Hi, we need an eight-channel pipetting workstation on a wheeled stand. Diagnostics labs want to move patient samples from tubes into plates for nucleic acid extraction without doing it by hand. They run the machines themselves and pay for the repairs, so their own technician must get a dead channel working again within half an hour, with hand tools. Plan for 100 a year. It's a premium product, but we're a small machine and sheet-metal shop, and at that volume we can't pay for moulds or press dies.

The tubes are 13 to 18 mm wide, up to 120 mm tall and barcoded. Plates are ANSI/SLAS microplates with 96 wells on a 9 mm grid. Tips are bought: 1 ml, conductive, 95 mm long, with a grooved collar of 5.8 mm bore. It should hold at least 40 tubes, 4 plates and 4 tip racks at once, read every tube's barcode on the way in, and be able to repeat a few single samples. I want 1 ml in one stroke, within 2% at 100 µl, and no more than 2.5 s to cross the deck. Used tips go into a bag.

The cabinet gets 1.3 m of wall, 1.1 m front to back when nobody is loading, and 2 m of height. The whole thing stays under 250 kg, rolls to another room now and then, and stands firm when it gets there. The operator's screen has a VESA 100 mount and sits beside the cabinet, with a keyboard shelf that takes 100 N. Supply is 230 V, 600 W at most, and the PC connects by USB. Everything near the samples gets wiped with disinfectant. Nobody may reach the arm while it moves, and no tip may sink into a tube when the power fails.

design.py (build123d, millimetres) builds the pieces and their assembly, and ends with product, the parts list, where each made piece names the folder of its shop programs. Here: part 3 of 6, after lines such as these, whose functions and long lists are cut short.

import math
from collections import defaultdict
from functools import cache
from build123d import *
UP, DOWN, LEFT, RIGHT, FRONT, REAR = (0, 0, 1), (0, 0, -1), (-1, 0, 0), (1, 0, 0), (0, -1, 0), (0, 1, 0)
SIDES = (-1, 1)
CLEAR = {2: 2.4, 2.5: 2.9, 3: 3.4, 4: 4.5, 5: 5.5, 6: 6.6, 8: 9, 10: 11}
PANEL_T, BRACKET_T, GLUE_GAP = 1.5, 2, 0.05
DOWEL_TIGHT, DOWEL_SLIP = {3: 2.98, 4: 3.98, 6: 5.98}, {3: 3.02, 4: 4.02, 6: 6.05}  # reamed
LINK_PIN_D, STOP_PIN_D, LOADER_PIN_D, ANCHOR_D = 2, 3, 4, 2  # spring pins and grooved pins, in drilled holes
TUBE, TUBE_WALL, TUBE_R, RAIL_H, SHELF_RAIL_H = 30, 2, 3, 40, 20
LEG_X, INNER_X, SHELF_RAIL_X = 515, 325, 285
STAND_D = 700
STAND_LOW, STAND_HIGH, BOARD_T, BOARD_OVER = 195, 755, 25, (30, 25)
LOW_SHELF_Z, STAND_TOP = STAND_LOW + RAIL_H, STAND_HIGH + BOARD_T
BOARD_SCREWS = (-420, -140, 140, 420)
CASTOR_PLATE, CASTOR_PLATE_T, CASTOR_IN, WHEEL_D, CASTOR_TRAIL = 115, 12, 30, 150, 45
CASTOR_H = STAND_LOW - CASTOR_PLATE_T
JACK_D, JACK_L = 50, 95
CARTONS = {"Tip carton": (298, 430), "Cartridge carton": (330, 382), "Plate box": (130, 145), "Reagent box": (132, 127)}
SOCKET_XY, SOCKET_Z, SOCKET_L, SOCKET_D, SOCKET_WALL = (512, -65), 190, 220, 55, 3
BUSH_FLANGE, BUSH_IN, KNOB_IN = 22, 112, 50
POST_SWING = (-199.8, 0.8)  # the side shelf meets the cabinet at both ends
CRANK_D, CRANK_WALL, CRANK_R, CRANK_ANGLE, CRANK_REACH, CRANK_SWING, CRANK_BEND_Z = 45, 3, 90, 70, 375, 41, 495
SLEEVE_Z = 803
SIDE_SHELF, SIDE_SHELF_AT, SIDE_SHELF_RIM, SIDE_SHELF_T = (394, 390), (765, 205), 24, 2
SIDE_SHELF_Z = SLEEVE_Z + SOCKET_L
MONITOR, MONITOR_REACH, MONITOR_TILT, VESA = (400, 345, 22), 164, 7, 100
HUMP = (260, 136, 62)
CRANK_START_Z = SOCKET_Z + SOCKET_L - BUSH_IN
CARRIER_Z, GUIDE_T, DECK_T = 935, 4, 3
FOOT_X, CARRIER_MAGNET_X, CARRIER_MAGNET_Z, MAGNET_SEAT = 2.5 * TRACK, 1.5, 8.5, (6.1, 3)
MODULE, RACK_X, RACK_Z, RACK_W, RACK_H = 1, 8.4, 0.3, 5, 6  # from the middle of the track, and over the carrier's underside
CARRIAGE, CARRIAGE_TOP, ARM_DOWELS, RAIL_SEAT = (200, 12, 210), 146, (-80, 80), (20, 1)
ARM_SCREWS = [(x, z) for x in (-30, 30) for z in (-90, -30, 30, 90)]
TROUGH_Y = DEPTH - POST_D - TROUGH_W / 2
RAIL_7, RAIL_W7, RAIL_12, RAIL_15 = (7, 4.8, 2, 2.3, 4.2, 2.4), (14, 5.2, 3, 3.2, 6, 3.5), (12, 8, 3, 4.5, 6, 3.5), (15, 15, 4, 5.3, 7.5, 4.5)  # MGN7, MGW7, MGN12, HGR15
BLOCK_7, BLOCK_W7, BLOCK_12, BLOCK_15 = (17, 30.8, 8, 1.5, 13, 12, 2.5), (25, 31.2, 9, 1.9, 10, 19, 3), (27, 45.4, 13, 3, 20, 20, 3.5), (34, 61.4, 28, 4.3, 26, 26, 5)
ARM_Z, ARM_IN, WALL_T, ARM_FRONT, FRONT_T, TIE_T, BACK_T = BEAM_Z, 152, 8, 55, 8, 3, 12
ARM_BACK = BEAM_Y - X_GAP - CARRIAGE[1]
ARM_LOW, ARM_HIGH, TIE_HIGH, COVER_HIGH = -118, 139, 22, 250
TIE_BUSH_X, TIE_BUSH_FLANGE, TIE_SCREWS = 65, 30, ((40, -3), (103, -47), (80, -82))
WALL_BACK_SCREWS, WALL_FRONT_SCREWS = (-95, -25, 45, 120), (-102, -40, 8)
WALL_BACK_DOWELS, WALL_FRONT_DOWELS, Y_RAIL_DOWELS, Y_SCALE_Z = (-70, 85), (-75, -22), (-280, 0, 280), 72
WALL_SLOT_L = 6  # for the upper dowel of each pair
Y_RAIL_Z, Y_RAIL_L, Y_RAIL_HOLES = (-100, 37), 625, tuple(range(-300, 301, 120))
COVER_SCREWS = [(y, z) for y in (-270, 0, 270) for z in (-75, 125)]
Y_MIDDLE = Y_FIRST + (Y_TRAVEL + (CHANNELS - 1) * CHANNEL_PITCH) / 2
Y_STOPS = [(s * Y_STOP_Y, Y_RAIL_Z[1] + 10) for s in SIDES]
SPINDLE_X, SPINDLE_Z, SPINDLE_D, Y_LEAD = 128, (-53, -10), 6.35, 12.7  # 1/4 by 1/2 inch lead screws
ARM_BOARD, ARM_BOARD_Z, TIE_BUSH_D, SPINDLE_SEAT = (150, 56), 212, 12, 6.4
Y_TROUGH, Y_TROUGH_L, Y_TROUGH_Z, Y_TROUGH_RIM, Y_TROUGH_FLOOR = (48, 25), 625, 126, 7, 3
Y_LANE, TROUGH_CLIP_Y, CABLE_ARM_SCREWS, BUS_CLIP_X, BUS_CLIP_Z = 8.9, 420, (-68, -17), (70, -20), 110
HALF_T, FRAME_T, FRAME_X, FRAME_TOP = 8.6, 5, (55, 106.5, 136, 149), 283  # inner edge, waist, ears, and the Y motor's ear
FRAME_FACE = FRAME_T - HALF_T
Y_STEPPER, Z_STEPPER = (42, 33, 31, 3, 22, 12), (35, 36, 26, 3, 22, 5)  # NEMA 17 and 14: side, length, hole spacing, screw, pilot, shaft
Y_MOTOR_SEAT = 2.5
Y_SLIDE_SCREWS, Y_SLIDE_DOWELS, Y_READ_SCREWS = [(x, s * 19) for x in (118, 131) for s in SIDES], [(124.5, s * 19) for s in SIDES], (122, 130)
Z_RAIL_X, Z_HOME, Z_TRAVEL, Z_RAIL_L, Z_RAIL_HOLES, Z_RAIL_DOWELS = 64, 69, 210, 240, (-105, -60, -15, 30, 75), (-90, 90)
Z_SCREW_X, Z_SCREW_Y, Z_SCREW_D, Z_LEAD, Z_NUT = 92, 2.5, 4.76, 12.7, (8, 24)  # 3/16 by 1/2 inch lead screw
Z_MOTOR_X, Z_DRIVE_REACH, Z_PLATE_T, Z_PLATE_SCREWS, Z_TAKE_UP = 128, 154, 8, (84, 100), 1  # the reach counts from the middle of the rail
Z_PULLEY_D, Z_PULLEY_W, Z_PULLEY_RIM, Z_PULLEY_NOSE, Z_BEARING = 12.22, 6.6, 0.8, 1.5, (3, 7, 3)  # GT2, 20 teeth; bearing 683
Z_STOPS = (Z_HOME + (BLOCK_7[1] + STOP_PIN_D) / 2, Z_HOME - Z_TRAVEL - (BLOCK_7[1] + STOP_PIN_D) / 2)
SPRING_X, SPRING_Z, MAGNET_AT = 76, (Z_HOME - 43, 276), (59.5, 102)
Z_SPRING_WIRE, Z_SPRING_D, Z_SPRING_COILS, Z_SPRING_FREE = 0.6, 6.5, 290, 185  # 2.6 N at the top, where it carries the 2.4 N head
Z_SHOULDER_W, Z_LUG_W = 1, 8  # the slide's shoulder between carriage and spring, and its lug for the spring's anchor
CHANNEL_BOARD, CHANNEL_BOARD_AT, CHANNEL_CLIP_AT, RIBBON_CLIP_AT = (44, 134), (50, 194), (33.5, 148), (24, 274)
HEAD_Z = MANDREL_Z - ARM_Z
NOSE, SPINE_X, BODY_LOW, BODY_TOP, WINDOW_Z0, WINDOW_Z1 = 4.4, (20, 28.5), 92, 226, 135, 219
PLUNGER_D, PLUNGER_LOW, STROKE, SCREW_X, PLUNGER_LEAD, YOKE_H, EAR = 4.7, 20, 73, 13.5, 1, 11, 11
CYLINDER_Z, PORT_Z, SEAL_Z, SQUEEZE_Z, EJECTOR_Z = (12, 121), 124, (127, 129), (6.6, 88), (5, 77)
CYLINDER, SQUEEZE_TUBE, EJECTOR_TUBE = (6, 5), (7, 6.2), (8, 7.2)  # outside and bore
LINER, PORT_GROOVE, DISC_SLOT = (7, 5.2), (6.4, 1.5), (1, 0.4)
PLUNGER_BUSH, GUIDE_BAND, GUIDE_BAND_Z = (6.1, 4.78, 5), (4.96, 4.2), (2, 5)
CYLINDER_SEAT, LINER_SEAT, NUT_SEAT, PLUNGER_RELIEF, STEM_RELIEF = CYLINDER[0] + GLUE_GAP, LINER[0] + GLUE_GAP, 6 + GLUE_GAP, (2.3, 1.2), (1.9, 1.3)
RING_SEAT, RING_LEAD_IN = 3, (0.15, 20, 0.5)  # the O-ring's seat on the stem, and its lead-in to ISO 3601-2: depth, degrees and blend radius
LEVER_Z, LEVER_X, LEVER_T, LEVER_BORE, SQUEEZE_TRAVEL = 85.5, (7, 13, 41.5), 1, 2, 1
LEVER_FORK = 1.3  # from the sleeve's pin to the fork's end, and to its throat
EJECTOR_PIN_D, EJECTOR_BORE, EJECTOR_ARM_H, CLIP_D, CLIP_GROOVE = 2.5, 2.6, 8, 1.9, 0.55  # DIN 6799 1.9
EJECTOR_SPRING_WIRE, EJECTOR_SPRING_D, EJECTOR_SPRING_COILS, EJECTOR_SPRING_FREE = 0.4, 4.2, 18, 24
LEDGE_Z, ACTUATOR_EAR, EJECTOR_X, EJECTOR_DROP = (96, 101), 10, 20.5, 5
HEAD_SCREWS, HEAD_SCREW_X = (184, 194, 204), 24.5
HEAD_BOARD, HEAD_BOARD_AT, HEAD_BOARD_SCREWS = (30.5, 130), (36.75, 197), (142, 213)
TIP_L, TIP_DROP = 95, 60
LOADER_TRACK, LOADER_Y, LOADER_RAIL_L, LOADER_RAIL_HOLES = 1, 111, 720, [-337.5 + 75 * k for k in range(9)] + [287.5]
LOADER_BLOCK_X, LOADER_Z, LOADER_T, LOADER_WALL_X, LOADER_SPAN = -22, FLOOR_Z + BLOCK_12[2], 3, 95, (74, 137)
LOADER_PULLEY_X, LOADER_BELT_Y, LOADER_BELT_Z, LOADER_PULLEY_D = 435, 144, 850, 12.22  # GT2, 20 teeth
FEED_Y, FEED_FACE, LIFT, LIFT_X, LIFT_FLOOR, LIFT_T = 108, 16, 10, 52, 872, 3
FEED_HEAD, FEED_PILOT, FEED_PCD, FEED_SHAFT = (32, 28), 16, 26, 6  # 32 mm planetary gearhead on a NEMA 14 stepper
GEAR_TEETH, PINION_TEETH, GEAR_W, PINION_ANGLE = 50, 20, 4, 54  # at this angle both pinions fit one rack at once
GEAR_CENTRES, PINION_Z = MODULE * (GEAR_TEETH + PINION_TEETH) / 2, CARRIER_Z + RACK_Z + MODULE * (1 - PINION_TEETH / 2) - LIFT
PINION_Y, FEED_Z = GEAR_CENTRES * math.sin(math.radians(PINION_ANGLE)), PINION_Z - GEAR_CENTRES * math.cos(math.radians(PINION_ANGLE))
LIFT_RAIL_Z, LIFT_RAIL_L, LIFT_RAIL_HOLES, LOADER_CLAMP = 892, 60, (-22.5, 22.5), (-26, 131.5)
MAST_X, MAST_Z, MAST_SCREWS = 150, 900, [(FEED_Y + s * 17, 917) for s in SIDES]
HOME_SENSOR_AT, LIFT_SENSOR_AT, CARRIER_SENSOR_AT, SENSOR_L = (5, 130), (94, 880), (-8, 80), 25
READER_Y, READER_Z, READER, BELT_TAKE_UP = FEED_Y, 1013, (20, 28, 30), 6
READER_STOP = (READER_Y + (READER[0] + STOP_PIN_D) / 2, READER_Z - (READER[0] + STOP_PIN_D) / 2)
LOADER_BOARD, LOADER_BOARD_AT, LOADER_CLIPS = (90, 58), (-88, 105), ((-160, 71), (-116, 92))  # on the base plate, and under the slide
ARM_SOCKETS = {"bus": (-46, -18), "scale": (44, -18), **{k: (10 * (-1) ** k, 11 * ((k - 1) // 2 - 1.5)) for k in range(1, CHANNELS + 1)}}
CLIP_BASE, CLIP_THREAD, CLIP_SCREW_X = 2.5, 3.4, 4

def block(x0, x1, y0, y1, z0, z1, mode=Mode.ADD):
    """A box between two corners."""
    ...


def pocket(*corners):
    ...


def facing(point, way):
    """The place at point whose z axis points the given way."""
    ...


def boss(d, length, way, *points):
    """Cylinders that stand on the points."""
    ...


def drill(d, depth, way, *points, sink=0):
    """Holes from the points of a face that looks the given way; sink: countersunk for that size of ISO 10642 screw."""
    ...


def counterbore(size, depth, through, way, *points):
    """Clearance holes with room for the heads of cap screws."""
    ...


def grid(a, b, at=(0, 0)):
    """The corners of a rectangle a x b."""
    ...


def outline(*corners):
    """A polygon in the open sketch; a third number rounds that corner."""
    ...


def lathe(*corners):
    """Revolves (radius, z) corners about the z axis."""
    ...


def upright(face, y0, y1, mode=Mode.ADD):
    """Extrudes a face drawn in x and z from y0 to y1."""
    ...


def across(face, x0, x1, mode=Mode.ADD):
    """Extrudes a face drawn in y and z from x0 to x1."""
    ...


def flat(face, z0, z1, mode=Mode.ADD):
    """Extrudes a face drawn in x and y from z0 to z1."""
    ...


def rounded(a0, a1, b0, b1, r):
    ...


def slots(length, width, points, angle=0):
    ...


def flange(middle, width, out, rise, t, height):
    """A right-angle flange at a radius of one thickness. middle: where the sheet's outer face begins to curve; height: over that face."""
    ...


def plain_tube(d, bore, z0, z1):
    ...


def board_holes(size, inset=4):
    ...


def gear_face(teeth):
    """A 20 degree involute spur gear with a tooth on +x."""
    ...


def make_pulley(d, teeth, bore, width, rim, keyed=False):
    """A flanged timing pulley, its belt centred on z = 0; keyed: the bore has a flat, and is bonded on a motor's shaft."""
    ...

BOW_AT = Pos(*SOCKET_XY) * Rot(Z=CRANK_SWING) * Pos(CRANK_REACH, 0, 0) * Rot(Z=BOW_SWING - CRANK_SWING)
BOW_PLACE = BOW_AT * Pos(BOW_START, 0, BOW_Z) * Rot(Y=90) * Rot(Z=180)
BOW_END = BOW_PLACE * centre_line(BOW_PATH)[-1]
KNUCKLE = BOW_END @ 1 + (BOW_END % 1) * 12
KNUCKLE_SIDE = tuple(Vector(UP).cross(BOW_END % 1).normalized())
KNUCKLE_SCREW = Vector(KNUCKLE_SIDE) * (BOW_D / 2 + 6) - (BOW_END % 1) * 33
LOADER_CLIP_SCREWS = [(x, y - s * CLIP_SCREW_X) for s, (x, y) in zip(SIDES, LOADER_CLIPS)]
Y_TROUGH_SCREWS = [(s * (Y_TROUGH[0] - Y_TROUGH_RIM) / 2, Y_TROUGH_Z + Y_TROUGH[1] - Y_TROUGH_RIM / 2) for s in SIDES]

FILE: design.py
@cache
def make_arm_back():
    """y = 0 lies on the carriage."""
    with BuildPart() as plate:
        side = [(ARM_IN, ARM_LOW), (ARM_IN, ARM_HIGH), (100, COVER_HIGH, 10)]
        upright(outline(*side, *[(-c[0], *c[1:]) for c in reversed(side)]), -BACK_T, 0)
        upright(rounded(-65, 65, Y_TROUGH_Z + 34, ARM_BOARD_Z + 24, 10), -BACK_T, 0, Mode.SUBTRACT)
        drill(CLEAR[4], BACK_T, REAR, *[(x, 0, z) for x, z in Y_TROUGH_SCREWS], sink=4)
        drill(CLEAR[6], BACK_T, REAR, *[(x, 0, z) for x, z in ARM_SCREWS])
        drill(DOWEL_SLIP[6], BACK_T, REAR, *[(x, 0, 0) for x in ARM_DOWELS])
        drill(4.2, BACK_T, REAR, *[(s * SPINDLE_X, 0, z) for s in SIDES for z in SPINDLE_Z])
        drill(3, BACK_T, REAR, *[(x, 0, z + ARM_BOARD_Z) for x, z in board_holes(ARM_BOARD)], (ARM_SOCKETS["bus"][0], 0, BUS_CLIP_Z))
        for s in SIDES:
            drill(5, 18, (s, 0, 0), *[(s * ARM_IN, -BACK_T / 2, z) for z in WALL_BACK_SCREWS])
            drill(DOWEL_TIGHT[4], 10, (s, 0, 0), *[(s * ARM_IN, -BACK_T / 2, z) for z in WALL_BACK_DOWELS])
        drill(3, 10, DOWN, *[(x, -BACK_T / 2, ARM_LOW) for x in CABLE_ARM_SCREWS])
    return plate.part


@cache
def make_cable_arm():
    """It reaches from under the arm's back over the trough, and holds the moving end of the X cable."""
    with BuildPart() as arm:
        flat(rounded(CABLE_ARM_SCREWS[0] - 7, CABLE_ARM_SCREWS[1] + 7, -BACK_T, TROUGH_Y - ARM_BACK + 14, 4), -BRACKET_T, 0)
        drill(CLEAR[3], BRACKET_T, UP, *[(x, -BACK_T / 2, 0) for x in CABLE_ARM_SCREWS], (BUS_CLIP_X[1], TROUGH_Y - ARM_BACK, 0))
    return arm.part


@cache
def make_bank_end():
    """It closes the front of one bank, and bears its two spindles."""
    t = FRONT_T
    with BuildPart() as plate:
        upright(outline((30, TIE_HIGH), (ARM_IN, TIE_HIGH), (ARM_IN, ARM_LOW), (95, ARM_LOW, 8), (30, -58)), -t / 2, t / 2)
        for d, points in ((TIE_BUSH_D, [(TIE_BUSH_X, 0)]), (SPINDLE_SEAT, [(SPINDLE_X, z) for z in SPINDLE_Z]), (4, TIE_SCREWS)):
            drill(d, t, FRONT, *[(x, -t / 2, z) for x, z in points])
        drill(4, 15, RIGHT, *[(ARM_IN, 0, z) for z in WALL_FRONT_SCREWS])
        drill(DOWEL_TIGHT[4], 10, RIGHT, *[(ARM_IN, 0, z) for z in WALL_FRONT_DOWELS])
    return plate.part


@cache
def make_arm_front():
    """It ties the two banks together: a brass bush locates each, and three screws hold it."""
    with BuildPart() as plate:
        side = [(110, TIE_HIGH, 4), (110, -92, 8), (68, -92, 8), (45, -71, 8)]
        upright(outline(*side, *[(-c[0], *c[1:]) for c in reversed(side)]), -TIE_T, 0)
        drill(TIE_BUSH_D, TIE_T, REAR, *[(s * TIE_BUSH_X, 0, 0) for s in SIDES])
        drill(CLEAR[4], TIE_T, REAR, *[(s * x, 0, z) for s in SIDES for x, z in TIE_SCREWS])
    return plate.part


Y_RAIL_RESTS = [(y, z - (RAIL_W7[0] + 3) / 2) for y in Y_RAIL_DOWELS for z in Y_RAIL_Z]


def arm_wall(s):
    """x = 0 is the face that carries the rails, each on three dowels; y = 0 is the middle of the rails."""
    y0, y1, out = ARM_FRONT - Y_MIDDLE, ARM_BACK - Y_MIDDLE, (s, 0, 0)
    with BuildPart() as wall:
        x0, x1 = sorted((0, s * WALL_T))
        across(rounded(y0, y1, ARM_LOW, ARM_HIGH, 2), x0, x1)
        for y in (-195, 0, 195):
            across(rounded(y - 80, y + 80, Y_RAIL_Z[0] + 37, Y_RAIL_Z[1] - 20, 20), x0, x1, Mode.SUBTRACT)
        drill(3, WALL_T, out, *[(s * WALL_T, y, z) for y in Y_RAIL_HOLES for z in Y_RAIL_Z], *[(s * WALL_T, y, z) for y, z in COVER_SCREWS])
        drill(STOP_PIN_D, WALL_T, out, *[(s * WALL_T, y, z) for y, z in Y_STOPS])
        drill(DOWEL_TIGHT[3], WALL_T, out, *[(s * WALL_T, y, z) for y, z in Y_RAIL_RESTS])
        # At each end the lower dowel locates the wall, and the upper one squares it by the flanks of a slot.
        for y, (lower, upper) in ((y1 - BACK_T / 2, WALL_BACK_DOWELS), (y0 + FRONT_T / 2, WALL_FRONT_DOWELS)):
            drill(DOWEL_SLIP[4], WALL_T, out, (s * WALL_T, y, lower))
            across(slots(WALL_SLOT_L, DOWEL_SLIP[4], [(y, upper)], 90), x0, x1, Mode.SUBTRACT)
        drill(CLEAR[5], WALL_T, out, *[(s * WALL_T, y1 - BACK_T / 2, z) for z in WALL_BACK_SCREWS])
        drill(CLEAR[4], WALL_T, out, *[(s * WALL_T, y0 + FRONT_T / 2, z) for z in WALL_FRONT_SCREWS])
    return wall.part


@cache
def make_left_arm_wall():
    return arm_wall(-1)


@cache
def make_right_arm_wall():
    return arm_wall(1)


@cache
def make_arm_cover():
    t, half = PANEL_T, 305
    with BuildPart() as cover:
        block(0, t, -half, half, ARM_LOW, COVER_HIGH - 2 * t)
        flange((t, 0, COVER_HIGH - 2 * t), 2 * half, UP, LEFT, t, 60)
        drill(CLEAR[3], t, LEFT, *[(0, y, z) for y, z in COVER_SCREWS])
    return cover.part


SPINDLE_L = ARM_BACK - BACK_T - ARM_FRONT + TIE_T


@cache
def make_y_spindle():
    """z = 0 is the shoulder that bears on the arm's back; spanner flats at the front."""
    with BuildPart() as spindle:
        lathe((0, -BACK_T - 6), (2, -BACK_T - 6), (2, 0), (SPINDLE_D / 2, 0), (SPINDLE_D / 2, SPINDLE_L), (0, SPINDLE_L))
        for s in SIDES:
            pocket(s * 2.5, s * 4, -4, 4, SPINDLE_L - 3, SPINDLE_L)
    return spindle.part


@cache
def make_tie_bush():
    with BuildPart() as bush:
        r, rim, low = (TIE_BUSH_D - GLUE_GAP) / 2, TIE_BUSH_FLANGE / 2, -TIE_T - FRONT_T
        lathe((3, low), (r - 0.4, low), (r, low + 0.8), (r, 0), (rim, 0), (rim, 1.5), (rim - 0.5, 2), (3, 2))
    return bush.part


# ---------------------------------------------------------------- channel

Z_RAIL_Z = Z_HOME - Z_TRAVEL / 2
Z_PLATE_Z = [Z_RAIL_Z + s * (Z_DRIVE_REACH + Z_PLATE_T / 2) for s in SIDES]  # the Z drive lies under the rail on type A, and over it on type B
Z_BELT_Z = Z_PLATE_T + Z_PULLEY_NOSE + Z_PULLEY_RIM + Z_PULLEY_W / 2  # from the motor's face
Z_PULLEY_END = Z_BELT_Z + Z_PULLEY_W / 2 + Z_PULLEY_RIM
Y_PILOT_HOLE = Y_STEPPER[4] + 0.2
Y_MOTOR_SCREWS = [grid(Y_STEPPER[2], Y_STEPPER[2], (SPINDLE_X, z)) for z in SPINDLE_Z]
Z_RAIL_RESTS = [(Z_RAIL_X + (RAIL_7[0] + 3) / 2, Z_RAIL_Z + z) for z in Z_RAIL_DOWELS]
CHANNEL_BOARD_SCREWS = [(CHANNEL_BOARD_AT[0] + x, CHANNEL_BOARD_AT[1] + z) for x, z in board_holes(CHANNEL_BOARD)]


def channel_frame(kind):
    """kind: 0 for type A and 1 for type B."""
    (inner, waist, ear, tip), top, y0, y1 = FRAME_X, FRAME_TOP, -HALF_T, FRAME_FACE
    rail, spindle, half, scale = Y_RAIL_Z[kind], SPINDLE_Z[kind], Y_STEPPER[0] / 2, (Y_SCALE_Z - 8, Y_SCALE_Z + 8)
    end = Z_PLATE_Z[kind] + SIDES[kind] * (Z_PLATE_T / 2 + 1)
    if kind:
        edge = [(inner, Z_STOPS[1] - 8, 3), (78, Z_STOPS[1] - 8, 3), (waist, -90, 8), (waist, spindle - half, 1), (tip, spindle - half, 3), (tip, spindle + half, 3), (ear, spindle + half, 1),
                (ear, scale[1], 3), (waist, scale[1], 2), (waist, end, 3), (82, end, 2)]
    else:
        edge = [(inner, Z_STOPS[1] - 8, 3), (78, end, 3), (waist, end, 3), (waist, rail - 25, 3), (ear, rail - 25, 3), (ear, spindle - half, 1), (tip, spindle - half, 3), (tip, spindle + half, 3),
                (waist, spindle + half, 1), (waist, scale[0], 3), (ear, scale[0], 3), (ear, scale[1], 3), (waist, scale[1], 2), (82, 118, 8)]
    face, back = (lambda points, y=y: [(x, y, z) for x, z in points] for y in (y1, y0))
    with BuildPart() as frame:
        upright(outline(*edge, (82, top, 3), (2, top, 3), (2, top - 18, 3), (26, top - 18, 3), (26, 122, 3), (inner, 122, 3)), y0, y1)
        for window in ((31, 69, 138, 250), (36, 64, 128, 260)):
            upright(rounded(*window, 5), y0, y1, Mode.SUBTRACT)
        upright(rounded(waist - 1.5, tip + 10, spindle - half - 1.5, spindle + half + 1.5, 5.5), y1 - Y_MOTOR_SEAT, y1, Mode.SUBTRACT)
        drill(Y_PILOT_HOLE, FRAME_T, FRONT, (SPINDLE_X, y0, spindle))
        drill(CLEAR[3], FRAME_T, FRONT, *back(Y_MOTOR_SCREWS[kind] + [(x, rail + z) for x, z in Y_SLIDE_SCREWS]), sink=3)
        counterbore(2.5, 2.6, FRAME_T, FRONT, *back([(x, Z_PLATE_Z[kind]) for x in Z_PLATE_SCREWS]))
        drill(2.5, FRAME_T, REAR, *face(CHANNEL_BOARD_SCREWS + [(x, Y_SCALE_Z) for x in Y_READ_SCREWS]))
        drill(DOWEL_TIGHT[3], FRAME_T, REAR, *face(Z_RAIL_RESTS))
        drill(DOWEL_SLIP[3], FRAME_T, REAR, *face([(x, rail + z) for x, z in Y_SLIDE_DOWELS]))
        drill(2, FRAME_T, REAR, *face([(Z_RAIL_X, Z_RAIL_Z + z) for z in Z_RAIL_HOLES]))
        drill(ANCHOR_D, FRAME_T, REAR, *face([(SPRING_X, SPRING_Z[1])]))
        drill(3, FRAME_T, REAR, *face([RIBBON_CLIP_AT]))
        drill(STOP_PIN_D, FRAME_T, REAR, *face([(Z_RAIL_X, z) for z in Z_STOPS]))
        drill(*MAGNET_SEAT, REAR, *face([MAGNET_AT]))
    return frame.part


@cache
def make_channel_frame_a():
    return channel_frame(0)


@cache
def make_channel_frame_b():
    return channel_frame(1)


@cache
def make_y_slide():
    """Its shoulder lies on the carriage's datum side; two dowels locate the frame."""
    x = ARM_IN - BLOCK_W7[2]
    with BuildPart() as slide:
        block(x - 3.5, x, -HALF_T, HALF_T, -24, 24)
        block(x, x + 2, -HALF_T, HALF_T, BLOCK_W7[0] / 2, 24)
        for s in SIDES:
            block(114, x - 3.5, FRAME_FACE, FRAME_FACE + 5, s * 14, s * 24)
        drill(CLEAR[3], 3.5, RIGHT, *[(x, y, z) for y, z in grid(*BLOCK_W7[4:6])])
        drill(3, 5, FRONT, *[(a, FRAME_FACE, z) for a, z in Y_SLIDE_SCREWS])
        drill(DOWEL_TIGHT[3], 5, FRONT, *[(a, FRAME_FACE, z) for a, z in Y_SLIDE_DOWELS])
    return slide.part


@cache
def make_y_read_head():
    with BuildPart() as head:
        block(Y_READ_SCREWS[0] - 4, ARM_IN - 2, 0, 6, -7, 7)
        drill(CLEAR[2.5], 6, FRONT, *[(x, 0, 0) for x in Y_READ_SCREWS])
    return head.part


@cache
def make_z_drive_plate():
    """Its tongue is screwed to the frame, and seats the spindle's bearings on both sides of a shoulder. The motor's slots tension the belt."""
    (side, _, holes, screw, pilot, _), h, motor = Z_STEPPER, Z_PLATE_T / 2, (Z_MOTOR_X, Z_SCREW_Y)
    x0, x1, y0, y1 = Z_MOTOR_X - (side + Z_TAKE_UP) / 2, Z_MOTOR_X + (side + Z_TAKE_UP) / 2, Z_SCREW_Y - side / 2, Z_SCREW_Y + side / 2
    with BuildPart() as plate:
        flat(outline((80, FRAME_FACE), (x0, FRAME_FACE, 3.2), (x0, y0, 3), (x1, y0, 3), (x1, y1, 3), (x0, y1, 3), (x0, HALF_T, 3.2), (80, HALF_T, 1)), -h, h)
        flat(slots(pilot + 0.2 + Z_TAKE_UP, pilot + 0.2, [motor]), -h, h, Mode.SUBTRACT)
        flat(slots(CLEAR[screw] + Z_TAKE_UP, CLEAR[screw], grid(holes, holes, motor)), -h, h, Mode.SUBTRACT)
        drill(5.8, Z_PLATE_T, UP, (Z_SCREW_X, Z_SCREW_Y, h))
        for s in SIDES:
            drill(Z_BEARING[1] + GLUE_GAP, Z_BEARING[2], (0, 0, s), (Z_SCREW_X, Z_SCREW_Y, s * h))
        drill(2.5, HALF_T - FRAME_FACE, FRONT, *[(x, FRAME_FACE, 0) for x in Z_PLATE_SCREWS])
    return plate.part


@cache
def make_y_rotor():
    """The hollow rotor is the lead screw's nut."""
    return plain_tube(Y_STEPPER[5], SPINDLE_D + 0.06, -Y_STEPPER[1], 1.5)


@cache
def make_z_spindle():
    """z = 0 is its shoulder. The journal carries both bearings, the pulley on a flat, and the nut that takes out the end play."""
    r, journal, low, end = Z_SCREW_D / 2, Z_BEARING[0] / 2 - 0.015, -Z_DRIVE_REACH - Z_TRAVEL / 2 - Z_NUT[1] / 2 - 2, Z_PULLEY_END + 3.5
    with BuildPart() as spindle:
        lathe((0, low), (r - 0.6, low), (r, low + 0.6), (r, 0), (journal, 0), (journal, Z_PULLEY_END - 1), (1.5, Z_PULLEY_END - 1), (1.5, end), (0, end))
        pocket(0.4 * Z_BEARING[0], 2, -2, 2, Z_PLATE_T + 0.5, end)
    return spindle.part


@cache
def make_z_nut():
    r, h, bore = Z_NUT[0] / 2, Z_NUT[1] / 2, Z_SCREW_D / 2 + 0.03
    with BuildPart() as nut:
        lathe((bore, -h), (r - 0.4, -h), (r, 0.4 - h), (r, h), (r + 1, h), (r + 1, h + 2), (bore, h + 2))
    return nut.part


@cache
def make_z_spindle_pulley():
    """Its nose bears on the inner ring alone."""
    under = -Z_PULLEY_W / 2 - Z_PULLEY_RIM
    with BuildPart() as pulley:
        add(make_pulley(Z_PULLEY_D, 20, Z_BEARING[0], Z_PULLEY_W, Z_PULLEY_RIM, True))
        add(plain_tube(4.5, Z_BEARING[0] + GLUE_GAP, under - Z_PULLEY_NOSE, under))
    return pulley.part


@cache
def make_z_bearing():
    """The outer ring, with its shields."""
    _, d, w = Z_BEARING
    with BuildPart() as ring:
        lathe((2.2, 0.3), (2.85, 0.3), (2.85, 0), (d / 2, 0), (d / 2, w), (2.85, w), (2.85, w - 0.3), (2.2, w - 0.3))
    return ring.part


@cache
def make_z_slide():
    """z = 0 is the middle of its carriage. One shoulder lies on the carriage's datum side, and the head's spine on the other."""
    drop, (near, far), h, datum = Z_HOME - HEAD_Z, (Z_SCREW_X - 6.5, Z_SCREW_X + 6.5), Z_NUT[1] / 2, Z_RAIL_X + BLOCK_7[0] / 2
    foot, (x0, x1) = -47, (SPRING_X + s * Z_LUG_W / 2 for s in SIDES)
    lug = [(x0, -h, 5.2), (x0, foot, 3), (x1, foot, 3), (x1, -h, 5.2)]
    with BuildPart() as slide:
        upright(outline((SPINE_X[0], foot, 2), (31, foot, 3), (56, -h, 6), *lug, (far, -h), (far, h), (52, h, 4), (SPINE_X[0], -14, 3)), NOSE, HALF_T)
        block(datum, datum + Z_SHOULDER_W, 2.4, NOSE, -h, h)
        block(near, far, FRAME_FACE + 0.5, NOSE, -h, h)
        block(SPINE_X[1], SPINE_X[1] + 2.5, 2.4, NOSE, -44, -10)
        drill(Z_NUT[0] + GLUE_GAP, 2 * h, UP, (Z_SCREW_X, Z_SCREW_Y, h))
        counterbore(2, 2.2, HALF_T - NOSE, REAR, *[(x, HALF_T, z) for x, z in grid(BLOCK_7[5], BLOCK_7[4], (Z_RAIL_X, 0))])
        counterbore(2.5, 2.6, HALF_T - NOSE, REAR, *[(HEAD_SCREW_X, HALF_T, z - drop) for z in HEAD_SCREWS])
        drill(ANCHOR_D, 7, REAR, (SPRING_X, HALF_T, SPRING_Z[0] - Z_HOME))
    return slide.part


Z_SPRING_L = SPRING_Z[1] - SPRING_Z[0] - 2


@cache
def make_spring_anchor():
    with BuildPart() as pin:
        lathe((0, 0), (1, 0), (1, 7.7), (0.7, 8), (0.7, 9.2), (1, 9.5), (1, 12), (0, 12))
    return pin.part


@cache
def make_z_spring():
    return plain_tube(Z_SPRING_D, Z_SPRING_D - 2 * Z_SPRING_WIRE, 0, Z_SPRING_L)


# ---------------------------------------------------------------- pipetting head

@cache
def make_head_body():
    (inner, outer), (_, pivot, rod), (ledge0, ledge1) = SPINE_X, LEVER_X, LEDGE_Z
    with BuildPart() as body:
        upright(outline((-NOSE, BODY_LOW), (pivot - 2.5, BODY_LOW, 1.6), (pivot - 2.5, LEVER_Z - 3, 1), (pivot + 2.5, LEVER_Z - 3, 1), (pivot + 2.5, BODY_LOW, 1.6), (outer, BODY_LOW), (outer, ledge0, 1.6),
                        (54, ledge0), (54, ledge1), (outer, ledge1, 1.6), (outer, BODY_TOP), (-NOSE, BODY_TOP), (-NOSE, WINDOW_Z1), (inner, WINDOW_Z1, 1.6), (inner, WINDOW_Z0, 1.6), (-NOSE, WINDOW_Z0)), -NOSE, NOSE)
        upright(rounded(EJECTOR_X - 4, EJECTOR_X + 4, BODY_LOW + 6, BODY_LOW + 14, 1.6), -NOSE, NOSE, Mode.SUBTRACT)
        drill(LINER_SEAT, SEAL_Z[1] - BODY_LOW, DOWN, (0, 0, BODY_LOW))
        drill(CYLINDER_SEAT, SEAL_Z[1] + PLUNGER_BUSH[2] - BODY_LOW, DOWN, (0, 0, BODY_LOW))
        drill(LINER[1], WINDOW_Z0 - BODY_LOW, DOWN, (0, 0, BODY_LOW))
        drill(EJECTOR_BORE, 6, DOWN, (EJECTOR_X, 0, BODY_LOW))
        drill(6.2, ledge1 - ledge0, DOWN, (rod, 0, ledge0))
        drill(2, ledge1 - ledge0, DOWN, *[(rod + s * ACTUATOR_EAR, 0, ledge0) for s in SIDES])
        drill(6.6, BODY_TOP - WINDOW_Z1, UP, (SCREW_X, 0, BODY_TOP))
        drill(2, BODY_TOP - WINDOW_Z1, UP, *[(SCREW_X + s * EAR, 0, BODY_TOP) for s in SIDES])
        drill(2.5, outer, RIGHT, (outer, 0, PORT_Z))
        drill(2.5, 2 * NOSE, REAR, *[(HEAD_SCREW_X, NOSE, z) for z in HEAD_SCREWS])
        drill(2, 2 * NOSE, REAR, *[(HEAD_SCREW_X, NOSE, z) for z in HEAD_BOARD_SCREWS], (pivot, NOSE, LEVER_Z))
    return body.part


@cache
def make_plunger():
    r, top, (neck, relief) = PLUNGER_D / 2, WINDOW_Z0 - PLUNGER_LOW, PLUNGER_RELIEF
    with BuildPart() as plunger:
        groove = [(r, GUIDE_BAND_Z[0]), *[(GUIDE_BAND[1] / 2, z) for z in GUIDE_BAND_Z], (r, GUIDE_BAND_Z[1])]
        lathe((0, 0), (r - 0.4, 0), (r, 0.8), *groove, (r, top), (neck / 2, top), (neck / 2, top + relief), (1.5, top + relief), (1.5, top + 6.6), (1.1, top + 7), (0, top + 7))
    return plunger.part


@cache
def make_plunger_bush():
    """With the guide band it bears the plunger, and keeps it off the body and off the cylinder. Pressed in, its bore closes by 0.04."""
    r, bore, length = PLUNGER_BUSH[0] / 2, PLUNGER_BUSH[1] / 2, PLUNGER_BUSH[2]
    with BuildPart() as bush:
        lathe((bore, 0), (r, 0), (r, length - 0.2), (r - 0.2, length), (bore, length))
    return bush.part


@cache
def make_guide_band():
    """The air passes through its gap."""
    with BuildPart() as band:
        add(plain_tube(*GUIDE_BAND, *GUIDE_BAND_Z))
        pocket(0, 3, -1, 1, *GUIDE_BAND_Z)
    return band.part


@cache
def make_plunger_yoke():
    with BuildPart() as yoke:
        flat(slots(SCREW_X + 8.6, 8.6, [(SCREW_X / 2, 0)]), 0, YOKE_H)
        drill(3, YOKE_H, DOWN, (0, 0, 0))
        drill(NUT_SEAT, YOKE_H, DOWN, (SCREW_X, 0, 0))
    return yoke.part


@cache
def make_plunger_motor():
    with BuildPart() as motor:
        flat(slots(2 * EAR + 5, 8, [(0, 0)]), 0, 1.5)
        lathe((2.03, -2), (3.25, -2), (3.25, 0), (8, 0), (8, 40), (7.5, 40), (7.5, 41), (8, 41), (8, 52, 2), (0, 52), (0, 10), (2.03, 10))
        drill(4.06, 12, DOWN, (0, 0, -2))
        drill(CLEAR[2], 1.5, DOWN, *[(s * EAR, 0, 0) for s in SIDES])
    return motor.part


@cache
def make_plunger_spindle():
    with BuildPart() as spindle:
        boss(4, BODY_TOP - WINDOW_Z0 + 9, DOWN, (0, 0, 9.95))
    return spindle.part


@cache
def make_cylinder_liner():
    """It insulates the cylinder, which senses the liquid's level, and traps the plunger's seal under its bush. The groove reaches the pressure port however it is turned."""
    with BuildPart() as liner:
        add(plain_tube(*LINER, BODY_LOW, SEAL_Z[1]))
        add(plain_tube(LINER_SEAT, PORT_GROOVE[0], *[PORT_Z + s * PORT_GROOVE[1] / 2 for s in SIDES]), mode=Mode.SUBTRACT)
        drill(CYLINDER_SEAT, CYLINDER_Z[1] - BODY_LOW, DOWN, (0, 0, BODY_LOW))
        drill(CYLINDER_SEAT, SEAL_Z[1] - SEAL_Z[0], UP, (0, 0, SEAL_Z[1]))
        drill(1.2, 1.5, RIGHT, (LINER[0] / 2, 0, PORT_Z))
    return liner.part


@cache
def make_cylinder():
    return plain_tube(*CYLINDER, *CYLINDER_Z)


@cache
def make_squeeze_sleeve():
    return plain_tube(*SQUEEZE_TUBE, *SQUEEZE_Z)


@cache
def make_ejector_sleeve():
    return plain_tube(*EJECTOR_TUBE, *EJECTOR_Z)


RING_Z, RING_TOP = (1.8, 2.8), SQUEEZE_Z[0] + 3


@cache
def make_coupler_stem():
    flange_z, seat, neck, thread_end = RING_TOP + SQUEEZE_TRAVEL, CYLINDER_Z[0], STEM_RELIEF[0] / 2, RING_Z[0] - STEM_RELIEF[1]
    depth, angle, blend = RING_LEAD_IN
    lead_in = [(RING_SEAT / 2 - depth, RING_Z[0]), (RING_SEAT / 2, RING_Z[0] + depth / math.tan(math.radians(angle)), blend)]
    with BuildPart() as stem:
        lathe((0.5, -2.6), (0.95, -2.6), (1.25, -2.3), (1.25, thread_end), (neck, thread_end), (neck, RING_Z[0]), *lead_in, (RING_SEAT / 2, flange_z), (3, flange_z), (3, seat),
              (2.47, seat), (2.47, seat + 5), (1, seat + 5), (1, 5), (0.5, 5))
    return stem.part


@cache
def make_stop_disc():
    with BuildPart() as disc:
        lathe((1.25, -3), (2.1, -3), (2.4, -2.7), (2.4, 0), (2.65, 0), (2.85, 0.6), (2.85, RING_Z[0]), (1.25, RING_Z[0]))
        pocket(-3, 3, -DISC_SLOT[0] / 2, DISC_SLOT[0] / 2, -3, DISC_SLOT[1] - 3)  # for a screwdriver: the O-ring is a wearing part
    return disc.part


@cache
def make_squeezed_o_ring():
    """Squeezed by 29%, it swells from 5.7 to 6.2 across, and draws the tip up by the flank of its groove."""
    with BuildPart() as ring:
        with BuildSketch(Plane.XZ), Locations((2.3, sum(RING_Z) / 2)):
            SlotOverall(1.6, RING_Z[1] - RING_Z[0])
        revolve(axis=Axis.Z)
    return ring.part


@cache
def make_squeeze_ring():
    seat = SQUEEZE_Z[0]
    with BuildPart() as ring:
        lathe((1.55, RING_Z[1]), (2.75, RING_Z[1]), (2.75, seat - 0.8), (3.5, seat - 0.8), (3.5, seat), (3.07, seat), (3.07, RING_TOP - 0.3), (2.77, RING_TOP), (1.55, RING_TOP))
    return ring.part


@cache
def make_squeeze_arm():
    with BuildPart() as arm:
        flat(outline((-4.3, -4.3, 4.29), (9.3, -4.3, 1), (9.3, 4.3, 1), (-4.3, 4.3, 4.29)), -2.5, 2.5)
        drill(SQUEEZE_TUBE[0] + GLUE_GAP, 5, UP, (0, 0, 2.5))
        drill(LINK_PIN_D, 8.6, REAR, (LEVER_X[0], 4.3, 0))
    return arm.part


@cache
def make_ejector_arm():
    with BuildPart() as arm:
        flat(outline((1.8, -4.3), (7, -4.3), (EJECTOR_X + 3, -3, 2), (EJECTOR_X + 3, 3, 2), (7, 4.3), (1.8, 4.3)), -EJECTOR_ARM_H, 0)
        drill(EJECTOR_TUBE[0] + 0.1, EJECTOR_ARM_H, UP, (0, 0, 0))
        drill(EJECTOR_BORE, EJECTOR_ARM_H, UP, (EJECTOR_X, 0, 0))
    return arm.part


CLIP_Z = BODY_LOW + 6 + EJECTOR_DROP


@cache
def make_ejector_pin():
    r, low, top = EJECTOR_PIN_D / 2, EJECTOR_Z[1] - EJECTOR_ARM_H, BODY_LOW + 13
    with BuildPart() as pin:
        lathe((0, low), (1, low), (r, low + 0.4), (r, CLIP_Z), (CLIP_D / 2, CLIP_Z), (CLIP_D / 2, CLIP_Z + CLIP_GROOVE), (r, CLIP_Z + CLIP_GROOVE), (r, top - 0.3), (0.95, top), (0, top))
    return pin.part


@cache
def make_e_clip():
    with BuildPart() as clip:
        add(plain_tube(4.5, 1.9, 0, 0.5))
        pocket(-0.8, 0.8, -3, 0, 0, 0.5)
    return clip.part


@cache
def make_ejector_spring():
    return plain_tube(EJECTOR_SPRING_D, EJECTOR_SPRING_D - 2 * EJECTOR_SPRING_WIRE, 0, BODY_LOW - EJECTOR_Z[1])


@cache
def make_squeeze_lever():
    """Its fork and slot lie low by their play, so the flanks that squeeze touch the pins and no stroke is lost. The fork ends short of the next head's nose."""
    (sleeve, pivot, rod), low = LEVER_X, -0.08
    with BuildPart() as lever:
        upright(outline((sleeve - LEVER_FORK, -2.6, 1), (rod + 3, -2.6, 1.5), (rod + 3, 2.6, 1.5), (sleeve - LEVER_FORK, 2.6, 1)), 0, LEVER_T)
        upright(slots(4 * LEVER_FORK, 2.2, [(sleeve - LEVER_FORK, low)]) + slots(3.4, 2.2, [(rod, low)]), 0, LEVER_T, Mode.SUBTRACT)
        drill(LEVER_BORE, LEVER_T, FRONT, (pivot, 0, 0))
    return lever.part


@cache
def make_lever_pin():
    with BuildPart() as pin:
        lathe((0, -5), (0.8, -5), (0.98, -4.6), (0.98, 1.3), (2, 1.3), (2, 2.1), (0, 2.1))
    return pin.part


SQUEEZE_ROD = SQUEEZE_TRAVEL * (LEVER_X[2] - LEVER_X[1]) / (LEVER_X[1] - LEVER_X[0])


@cache
def make_squeeze_motor():
    with BuildPart() as motor:
        flat(slots(2 * ACTUATOR_EAR + 4.4, 8, [(0, 0)]), 0, 1)
        boss(15, 18, UP, (0, 0, 0))
        boss(6.1, 3, DOWN, (0, 0, 0))
        drill(3.06, 10, DOWN, (0, 0, -3))
        drill(6, 2 + SQUEEZE_ROD, UP, (0, 0, 12))
        drill(CLEAR[2], 1, DOWN, *[(s * ACTUATOR_EAR, 0, 0) for s in SIDES])
    return motor.part


@cache
def make_squeeze_rod():
    eye = LEVER_Z - LEDGE_Z[1]
    with BuildPart() as rod:
        lathe((0, eye - 2.5), (2.5, eye - 2.5), (2.5, eye + 3), (1.5, eye + 3), (1.5, 10), (2.9, 10), (2.9, 12), (0, 12))
        drill(LINK_PIN_D, 6, REAR, (0, 3, eye))
    return rod.part


@cache
def make_pressure_sensor():
    with BuildPart() as sensor:
        block(0, 3.5, -3, 3, -3, 3)
        boss(2.45, 3, LEFT, (0, 0, 0))
        drill(1, 4, LEFT, (-3, 0, 0))
    return sensor.part


@cache
def make_tip():
    end = EJECTOR_Z[0] - TIP_L
    with BuildPart() as tip:
        lathe((0.3, end), (0.65, end), (2.7, end + 20), (3.1, -3), (4, -3), (4, 5), (3.2, 5), (2.9, 4.3), (2.9, 2.5), (3.1, 2.2), (3.1, 2), (2.9, 1.7), (2.9, 0), (2.45, 0), (2.45, -4), (2.2, end + 20))
    return tip.part


# ---------------------------------------------------------------- loader

LOADER_BOARD_SCREWS = [(LOADER_BOARD_AT[0] + x, LOADER_BOARD_AT[1] + y) for x, y in board_holes(LOADER_BOARD)]
FEED_HOLES = FEED_PCD * math.cos(math.radians(45))

@cache
def make_loader_slide():
    t, wall, (y0, y1) = LOADER_T, LOADER_WALL_X, LOADER_SPAN
    top = CARRIER_Z - 10 - LOADER_Z
    with BuildPart() as slide:
        flat(outline((-136, y0, 4), (wall - t, y0), (wall - t, y1), (-136, y1, 4)), 0, t)
        flange((wall - t, (y0 + y1) / 2, 0), y1 - y0, RIGHT, UP, t, 20)
        across(outline((y0, 20), (y1, 20), (y1, top, 4), (y0, top, 4)), wall, wall + t)
        drill(CLEAR[3], t, DOWN, *[(x, y, 0) for x, y in grid(*BLOCK_12[4:6], (LOADER_BLOCK_X, LOADER_Y))])
        drill(3, t, DOWN, *[(x, y, 0) for x, y in LOADER_BOARD_SCREWS + LOADER_CLIP_SCREWS[1:]], *[(LIFT_X + s * 16, FEED_Y, 0) for s in SIDES], *[(LOADER_CLAMP[0] + s * 8, LOADER_CLAMP[1], 0) for s in SIDES])
        drill(2, t, LEFT, *[(wall, FEED_Y, LIFT_RAIL_Z + z - LOADER_Z) for z in LIFT_RAIL_HOLES])
        drill(CLEAR[4], t, LEFT, *[(wall, y, z - LOADER_Z) for y, z in MAST_SCREWS])
        drill(5.2, t, LEFT, (wall, LIFT_SENSOR_AT[0], LIFT_SENSOR_AT[1] - LOADER_Z))
        drill(5.2, t, DOWN, (*HOME_SENSOR_AT, 0))
    return slide.part


@cache
def make_reader_mast():
    """It holds the reader 100 mm from the tubes. y = 0 is the reader's axis."""
    t, x0, x1, eye = LOADER_T, LOADER_WALL_X + LOADER_T, MAST_X + LOADER_T, READER_Z - MAST_Z
    with BuildPart() as mast:
        block(x0 + 2 * t, x1 - 2 * t, -24, 24, 0, t)
        flange((x0 + 2 * t, 0, 0), 48, LEFT, UP, t, 25)
        flange((x1 - 2 * t, 0, 0), 48, RIGHT, UP, t, 20)
        side = [(24, 20), (16, 30), (16, eye + 16, 4)]
        across(outline(*side, *[(-c[0], *c[1:]) for c in reversed(side)]), MAST_X, x1)
        drill(4, t, LEFT, *[(x0, y - READER_Y, z - MAST_Z) for y, z in MAST_SCREWS])
        drill(STOP_PIN_D, t, LEFT, (MAST_X, READER_STOP[0] - READER_Y, READER_STOP[1] - MAST_Z))
        drill(15.2, t, LEFT, (MAST_X, 0, eye))
        drill(CLEAR[2], t, LEFT, *[(MAST_X, y, z) for y, z in grid(16, 16, (0, eye))])
    return mast.part


@cache
def make_loader_cover():
    """It keeps drips off the loader's board, and carries the sensor that finds waiting carriers."""
    with BuildPart() as cover:
        flat(rounded(-136, -2, *LOADER_SPAN, 4), 0, PANEL_T)
        drill(CLEAR[3], PANEL_T, DOWN, *[(x, y, 0) for x, y in LOADER_BOARD_SCREWS])
        drill(5.2, PANEL_T, DOWN, (*CARRIER_SENSOR_AT, 0))
    return cover.part


def toothed_slot(length):
    """The slot that grips a 2 mm timing belt, along y; the teeth face +x and the belt's back lies near x = 0."""
    with BuildSketch() as slot:
        with Locations((0.45, 0)):
            Rectangle(1.1, length + 2)
        with Locations((1, 0)), GridLocations(1, 2, 1, int(length / 2) - 1):
            Circle(0.6)
    return slot.sketch.face()


@cache
def make_loader_clamp():
    back, rear = LOADER_BELT_Z - LOADER_PULLEY_D / 2 - 0.75 - LOADER_Z - LOADER_T, LOADER_BELT_Y + 1.5 - LOADER_CLAMP[1]
    with BuildPart() as clamp:
        block(-14, 14, -4.5, rear, 0, 16)
        upright(Pos(0, back) * Rot(Z=90) * toothed_slot(28), rear - 4.6, rear, Mode.SUBTRACT)
        drill(CLEAR[3], 16, DOWN, *[(s * 8, 0, 0) for s in SIDES])
    return clamp.part


@cache
def make_lift_bracket():
    """y = 0, z = 0 is the feed motor's axis."""
    t, x0, x1, low, axle = LIFT_T, FEED_FACE - LIFT_T, LOADER_WALL_X - BLOCK_7[2], LIFT_FLOOR - FEED_Z, PINION_Z - FEED_Z
    with BuildPart() as bracket:
        block(x0 + 2 * t, x1 - 2 * t, -18, 18, low, low + t)
        flange((x0 + 2 * t, 0, low), 36, LEFT, UP, t, -low)
        flange((x1 - 2 * t, 0, low), 36, RIGHT, UP, t, 10 - low)
        side = [(18, 0), (PINION_Y + 7, axle - 7, 4), (PINION_Y + 7, axle + 7, 4)]
        across(outline(*side, *[(-c[0], *c[1:]) for c in reversed(side)]), x0, x0 + t)
        drill(FEED_PILOT + 0.2, t, LEFT, (x0, 0, 0))
        pocket(x0, x0 + t, -FEED_SHAFT / 2 - 0.5, FEED_SHAFT / 2 + 0.5, 0, 30)
        drill(5, t, LEFT, *[(x0, s * PINION_Y, axle) for s in SIDES])
        drill(CLEAR[3], t, LEFT, *[(x0, y, z) for y, z in grid(FEED_HOLES, FEED_HOLES)])
        drill(CLEAR[2], t, RIGHT, *[(x1, y, z) for y, z in grid(BLOCK_7[5], BLOCK_7[4])])
        drill(CLEAR[3], t, DOWN, (LIFT_X, 0, low))
    return bracket.part


@cache
def make_lift_motor():
    with BuildPart() as motor:
        flat(slots(39, 14, [(0, 0)]), 0, 1.5)
        boss(25, 34, UP, (0, 0, 0))
        drill(5.06, 20, UP, (0, 0, 34))
        drill(9, 3 + LIFT, DOWN, (0, 0, 6))
        drill(CLEAR[3], 1.5, DOWN, *[(s * 16, 0, 0) for s in SIDES])
    return motor.part


@cache
def make_lift_rod():
    top = LIFT_FLOOR - LOADER_Z - LOADER_T
    with BuildPart() as rod:
        lathe((0, 6), (4.4, 6), (4.4, 9), (2.5, 9), (2.5, top), (1.5, top), (1.5, top - 7), (0, top - 7))
    return rod.part


@cache
def make_feed_motor():
    """Gearhead and stepper, behind the gearhead's face at z = 0."""
    (d, head), (side, length) = FEED_HEAD, Z_STEPPER[:2]
    with BuildPart() as motor:
        block(-side / 2, side / 2, -side / 2, side / 2, -head - length, -head)
        chamfer(motor.edges().filter_by(Axis.Z), side / 12)
        boss(d, head, DOWN, (0, 0, 0))
        boss(FEED_PILOT, 1.5, UP, (0, 0, 0))
        drill(FEED_SHAFT + 0.06, head, UP, (0, 0, 1.5))
        drill(3, 6, UP, *[(x, y, 0) for x, y in grid(FEED_HOLES, FEED_HOLES)])
    return motor.part


@cache
def make_feed_gear():
    with BuildPart() as gear:
        flat(gear_face(GEAR_TEETH), -GEAR_W / 2, GEAR_W / 2)
        boss(20, 9, UP, (0, 0, 0))
        drill(FEED_SHAFT + 0.02, 9 + GEAR_W, UP, (0, 0, 9))
        drill(3, 10, RIGHT, (10, 0, 5.5))
    return gear.part


@cache
def make_feed_pinion():
    with BuildPart() as pinion:
        flat(gear_face(PINION_TEETH), -GEAR_W / 2, GEAR_W / 2)
        boss(12, 7.8, UP, (0, 0, RACK_X - FEED_FACE + LIFT_T + 0.1))
        drill(6.04, 10, UP, (0, 0, 5))
    return pinion.part


@cache
def make_reader_hub():
    with BuildPart() as hub:
        lathe((2.01, 0), (11.5, 0), (12, 0.5), (12, 7.5), (11.5, 8), (2.01, 8))
        counterbore(2.5, 3, 8, DOWN, *[(0, s * 8, 0) for s in SIDES])
        drill(3, 11, RIGHT, (12, 0, 4))
    return hub.part


@cache
def make_barcode_reader():
    """Upright, its line covers 115 mm of a tube. Turned flat, its skewed beam rises to the edge of a microplate."""
    with BuildPart() as reader:
        a, b, length = READER
        flat(rounded(-a / 2, a / 2, -b / 2, b / 2, 2), 0, length)
        pocket(-5, 5, -11, 11, length - 1, length)
        drill(2.5, 6, DOWN, *[(0, s * 8, 0) for s in SIDES])
    return reader.part


# ---------------------------------------------------------------- where each copy goes, and in what order
# Screws and nuts on the axes are set with medium threadlocker; round seats that are glued take retaining compound, or epoxy in plastic.

places, bodies = defaultdict(list), defaultdict(list, frame=[])
joins, joints, couples, followers, loops, stops, springs, drives, tools, cables = ([] for _ in range(10))
ALONG_Y, ON_END = Rot(Z=90), Rot(Y=-90)


class Bench:
    """A sub-assembly: its place in the product, the body that it moves with, and its steps."""

    def __init__(self, at=Location(), body="frame"):
        self.at, self.body, self.steps = at, body, []

    def point(self, *point):
        return [round(v, 3) for v in (self.at * Pos(*point)).position]

    def way(self, way):
        return [round(v, 5) for v in (self.at * Pos(way)).position - self.at.position]

    def copy(self, piece, at, body=None):
        places[piece].append(self.at * at)
        name = f"{piece}-{len(places[piece])}"
        bodies[body or self.body].append(name)
        return name

    def step(self, names, way, travel):
        """way: where it comes from; a list of moves leads outward from its place; a word means that it has no way in."""
        how = {"in_place": way} if isinstance(way, str) else {"path": [self.way(move) for move in way]} if isinstance(way, list) else {"from": self.way(way), "travel": travel}
        self.steps.append({"put": names, **how})

    def put(self, piece, at, way=UP, travel=60, body=None, **joined):
        """One copy, or one for each of a list of places; press=, glue= and so on name what it is joined to."""
        names = [self.copy(piece, place, body) for place in (at if isinstance(at, list) else [at])]
        self.step(names, way, travel)
        joins.extend([name, other, kind] for name in names for kind, others in joined.items() for other in ([others] if isinstance(others, str) else others))
        return names if isinstance(at, list) else names[0]

    def unit(self, way, travel, *parts):
        """The parts of one bought unit, each (piece, place) or (piece, place, body)."""
        names = [self.copy(*part) for part in parts]
        self.step(names, way, travel)
        return names

    def screws(self, kind, d, length, way, *points, body=None):
        return self.put(f"{kind} screw M{d}x{length}", [facing(p, way) for p in points], way, length + 2, body)

    def take(self, other, name, way=UP, travel=100):
        self.steps.append({"group": name, "steps": other.steps})
        self.step(["@" + name], way, travel)

    def joint(self, name, kind, point, axis, on=None, **more):
        joints.append({"name": name, "type": kind, "on": on or self.body, "moves": name, "at": self.point(*point), "axis": self.way(axis), **more})

    def cable(self, d, *through, finish="black rubber"):
        """Each point is (x, y, z, way), with its body after that if it isn't the bench's."""
        cables.append({"d": d, "finish": finish, "through": [[p[4] if len(p) > 4 else self.body, self.point(*p[:3]), self.way(p[3])] for p in through]})


def drive(joint, by, rated, peak, speed):
    drives.append({"joint": joint, "by": list(by), "rated": rated, "peak": peak, "speed": speed, "brake": False})


def belt_drive(slide, clamp, pulley, idler, belt, degrees_a_mm):
    couples.append({"follows": slide + " pulley", "drive": slide, "ratio": degrees_a_mm, "between": [pulley, clamp], "belt": belt})
    couples.append({"follows": slide + " idler", "drive": slide + " pulley", "between": [idler, pulley], "belt": belt})


def ribbon_clip(bench, piece, at, way, sheet=0):
    """A flat cable's clamp with its screw; sheet: the thickness that lies between it and a nut."""
    bench.put(piece, at, way, 30)
    bench.put(f"Countersunk screw M3x{8 if sheet else 6}", at * Pos(Z=CLIP_BASE), way, 30)
    if sheet:
        bench.put("Nut M3", at * Pos(Z=-sheet) * Rot(X=180), tuple(-Vector(way)), 8)


def build_stand():
    stand, ends, low, high = Bench(), (0, STAND_D), STAND_LOW + RAIL_H / 2, STAND_HIGH - RAIL_H / 2
    middle, frames = (STAND_LOW + STAND_HIGH) / 2, {}
    for y in ends:  # MIG welds throughout: the front ladder, then the cross rails, then the rear ladder
        ladder, out = Bench(), REAR if y else FRONT
        top = ladder.put("Long rail", Pos(0, y, high))
        legs = {s: ladder.put("Stand leg", Pos(s * LEG_X, y, middle) * Rot(Z=90 + 90 * s) * ON_END, (s, 0, 0), weld=top) for s in SIDES}
        shorts = {s: ladder.put("Short rail", Pos(s * (LEG_X - TUBE / 2 + SHELF_RAIL_X) / 2, y, low), DOWN, weld=legs[s]) for s in SIDES}
        ladder.put("Shelf rail", Pos(0, y, LOW_SHELF_Z - SHELF_RAIL_H / 2), DOWN, weld=shorts.values())
        for s in SIDES:
            ladder.put("Stand post", Pos(s * INNER_X, y, middle) * Rot(Z=-90 if y else 90) * ON_END, out, weld=[top, shorts[s]])
        frames[y] = top, legs, shorts
        stand.take(ladder, "rear ladder" if y else "front ladder", out)
        if not y:
            rails = {(s, x, z): stand.put("Cross rail", Pos(s * x, STAND_D / 2, z) * ALONG_Y, REAR, weld=legs[s] if x == LEG_X else top if z == high else shorts[s])
                     for s in SIDES for x in (INNER_X, LEG_X) for z in (low, high)}
    top, legs, shorts = frames[STAND_D]
    joins.extend([rail, legs[s] if x == LEG_X else top if z == high else shorts[s], "weld"] for (s, x, z), rail in rails.items())
    shelf = stand.put("Low shelf", Pos(0, STAND_D / 2, LOW_SHELF_Z), [(0, 0, 5), (1100, 0, 0)], weld=[rail for (s, x, z), rail in rails.items() if z == low])
    corners = [(s, y, (s * (LEG_X - CASTOR_IN), abs(y - CASTOR_IN)), (s * INNER_X, abs(y - 5))) for y in ends for s in SIDES]
    for s, y, castor, jack in corners:
        stand.put("Castor plate", Pos(*castor, CASTOR_H), DOWN, weld=[frames[y][1][s], frames[y][2][s]])
        stand.put("Jack sleeve", Pos(*jack, STAND_LOW - JACK_L), DOWN, weld=frames[y][2][s])
    lugs = stand.put("Socket lug", [Pos(*SOCKET_XY, z) for z in (225, 385)], FRONT, weld=frames[0][1][1])
    socket = stand.put("Post socket", Pos(*SOCKET_XY, SOCKET_Z), FRONT, weld=lugs)
    stand.put("Weld nut", Pos(*SOCKET_XY, SOCKET_Z + SOCKET_L) * facing((SOCKET_D / 2, 0, -KNOB_IN), RIGHT), RIGHT, weld=socket)
    for k, (s, y, castor, jack) in enumerate(corners, 1):
        at, axle = Pos(*castor, CASTOR_H), (castor[0], castor[1] + CASTOR_TRAIL, WHEEL_D / 2)
        stand.unit(DOWN, 30, ("Castor stem", at), ("Castor fork", at, f"castor {k}"), ("Castor wheel", facing(axle, RIGHT), f"wheel {k}"))
        stand.joint(f"castor {k}", "hinge", (*castor, CASTOR_H), UP)
        stand.joint(f"wheel {k}", "hinge", axle, RIGHT, on=f"castor {k}")
        foot = Bench()
        foot.put("Stand foot", Pos(*jack, 0))
        foot.put("Nut M16", facing((*jack, STAND_LOW - JACK_L), DOWN), UP, 60)
        stand.take(foot, f"foot {len(places['Stand foot'])}", DOWN, 60)
    board = stand.put("Stand top", Pos(0, STAND_D / 2, STAND_HIGH))
    stand.put("Wood screw", [facing((x, y, STAND_HIGH - TUBE_WALL), DOWN) for x in BOARD_SCREWS for y in ends], DOWN)

    at = Pos(*SOCKET_XY, SOCKET_Z + SOCKET_L)
    stand.put("Post bush", at, UP, 125, press=socket)
    crank = stand.put("Cranked post", Pos(*SOCKET_XY, CRANK_START_Z) * Rot(Z=CRANK_SWING), UP, 140, "post")
    knob = stand.put("Clamp knob", at * facing((CRANK_D / 2, 0, -KNOB_IN), RIGHT), RIGHT, 14)
    stand.joint("post", "hinge", (*SOCKET_XY, SOCKET_Z + SOCKET_L), UP, range=list(POST_SWING), holds_by=[knob, crank], lifts_off=True)
    desk, behind = Bench(body="side shelf"), tuple(Bench(BOW_AT).way(REAR))
    sleeve = desk.put("Shelf sleeve", BOW_AT * Pos(Z=SLEEVE_Z))
    disc = desk.put("Shelf disc", BOW_AT * Pos(Z=SIDE_SHELF_Z), weld=sleeve)
    desk.put("Side shelf", Pos(*SIDE_SHELF_AT, SIDE_SHELF_Z), weld=disc)
    desk.put("Weld nut", BOW_AT * facing((0, SOCKET_D / 2, SLEEVE_Z + KNOB_IN), REAR), behind, weld=sleeve)
    bow = desk.put("Monitor bow", BOW_PLACE, tuple(Bench(BOW_AT).way(RIGHT)), weld=sleeve)
    desk.put("Post bush", BOW_AT * Pos(Z=SLEEVE_Z) * Rot(Z=90) * Rot(X=180), DOWN, 125, press=sleeve)
    stand.take(desk, "side shelf", UP, 140)
    knob = stand.put("Clamp knob", BOW_AT * facing((0, CRANK_D / 2, SLEEVE_Z + KNOB_IN), REAR), behind, 14, desk.body)
    # Each knob's tip clamps the post; once the post is swung out, the side shelf turns all round.
    Bench(BOW_AT, "post").joint(desk.body, "hinge", (0, 0, SLEEVE_Z), UP, holds_by=[knob, crank], lifts_off=True, after={"post": -90})
    tilted = Pos(KNUCKLE) * Rot(Y=MONITOR_TILT)
    knuckle, plate = stand.unit(tuple(BOW_END % 1), 40, ("Tilt knuckle", Pos(KNUCKLE), desk.body), ("Tilt plate", tilted, "monitor"))
    stand.screws("Set", 6, 6, KNUCKLE_SIDE, KNUCKLE + KNUCKLE_SCREW, body=desk.body)
    desk.joint("monitor", "hinge", tuple(KNUCKLE), REAR, range=[-12, 13], holds_by=[knuckle, plate])
    monitor = Bench(tilted * Pos(-MONITOR_REACH, 0, 0), "monitor")
    monitor.unit(LEFT, 40, ("Monitor case", Pos()), ("Monitor bezel", Pos()), ("Monitor screen", Pos()), *[("Monitor cap", Rot(X=90 - 90 * s) * Pos(Z=HUMP[1] / 2)) for s in SIDES])
    monitor.screws("Cap", 4, 10, RIGHT, *[(HUMP[2] + 3, y, z) for y, z in grid(VESA, VESA)])
    stand.steps += monitor.steps

    for piece, x, count in (("Cartridge carton", 160, 1), ("Tip carton", -160, 1), ("Plate box", -428, 3), ("Reagent box", 412, 3)):
        under = shelf
        for k in range(count):
            way = [(0, 0, 1), (-20, 0, 0), (0, -600, 0)] if piece == "Cartridge carton" else [(0, 0, 1), (0, -600, 0)]
            under = stand.put(piece, Pos(x, 26, LOW_SHELF_Z + PANEL_T + k * CARTONS[piece][1]), way, rests=under)
    return stand, board
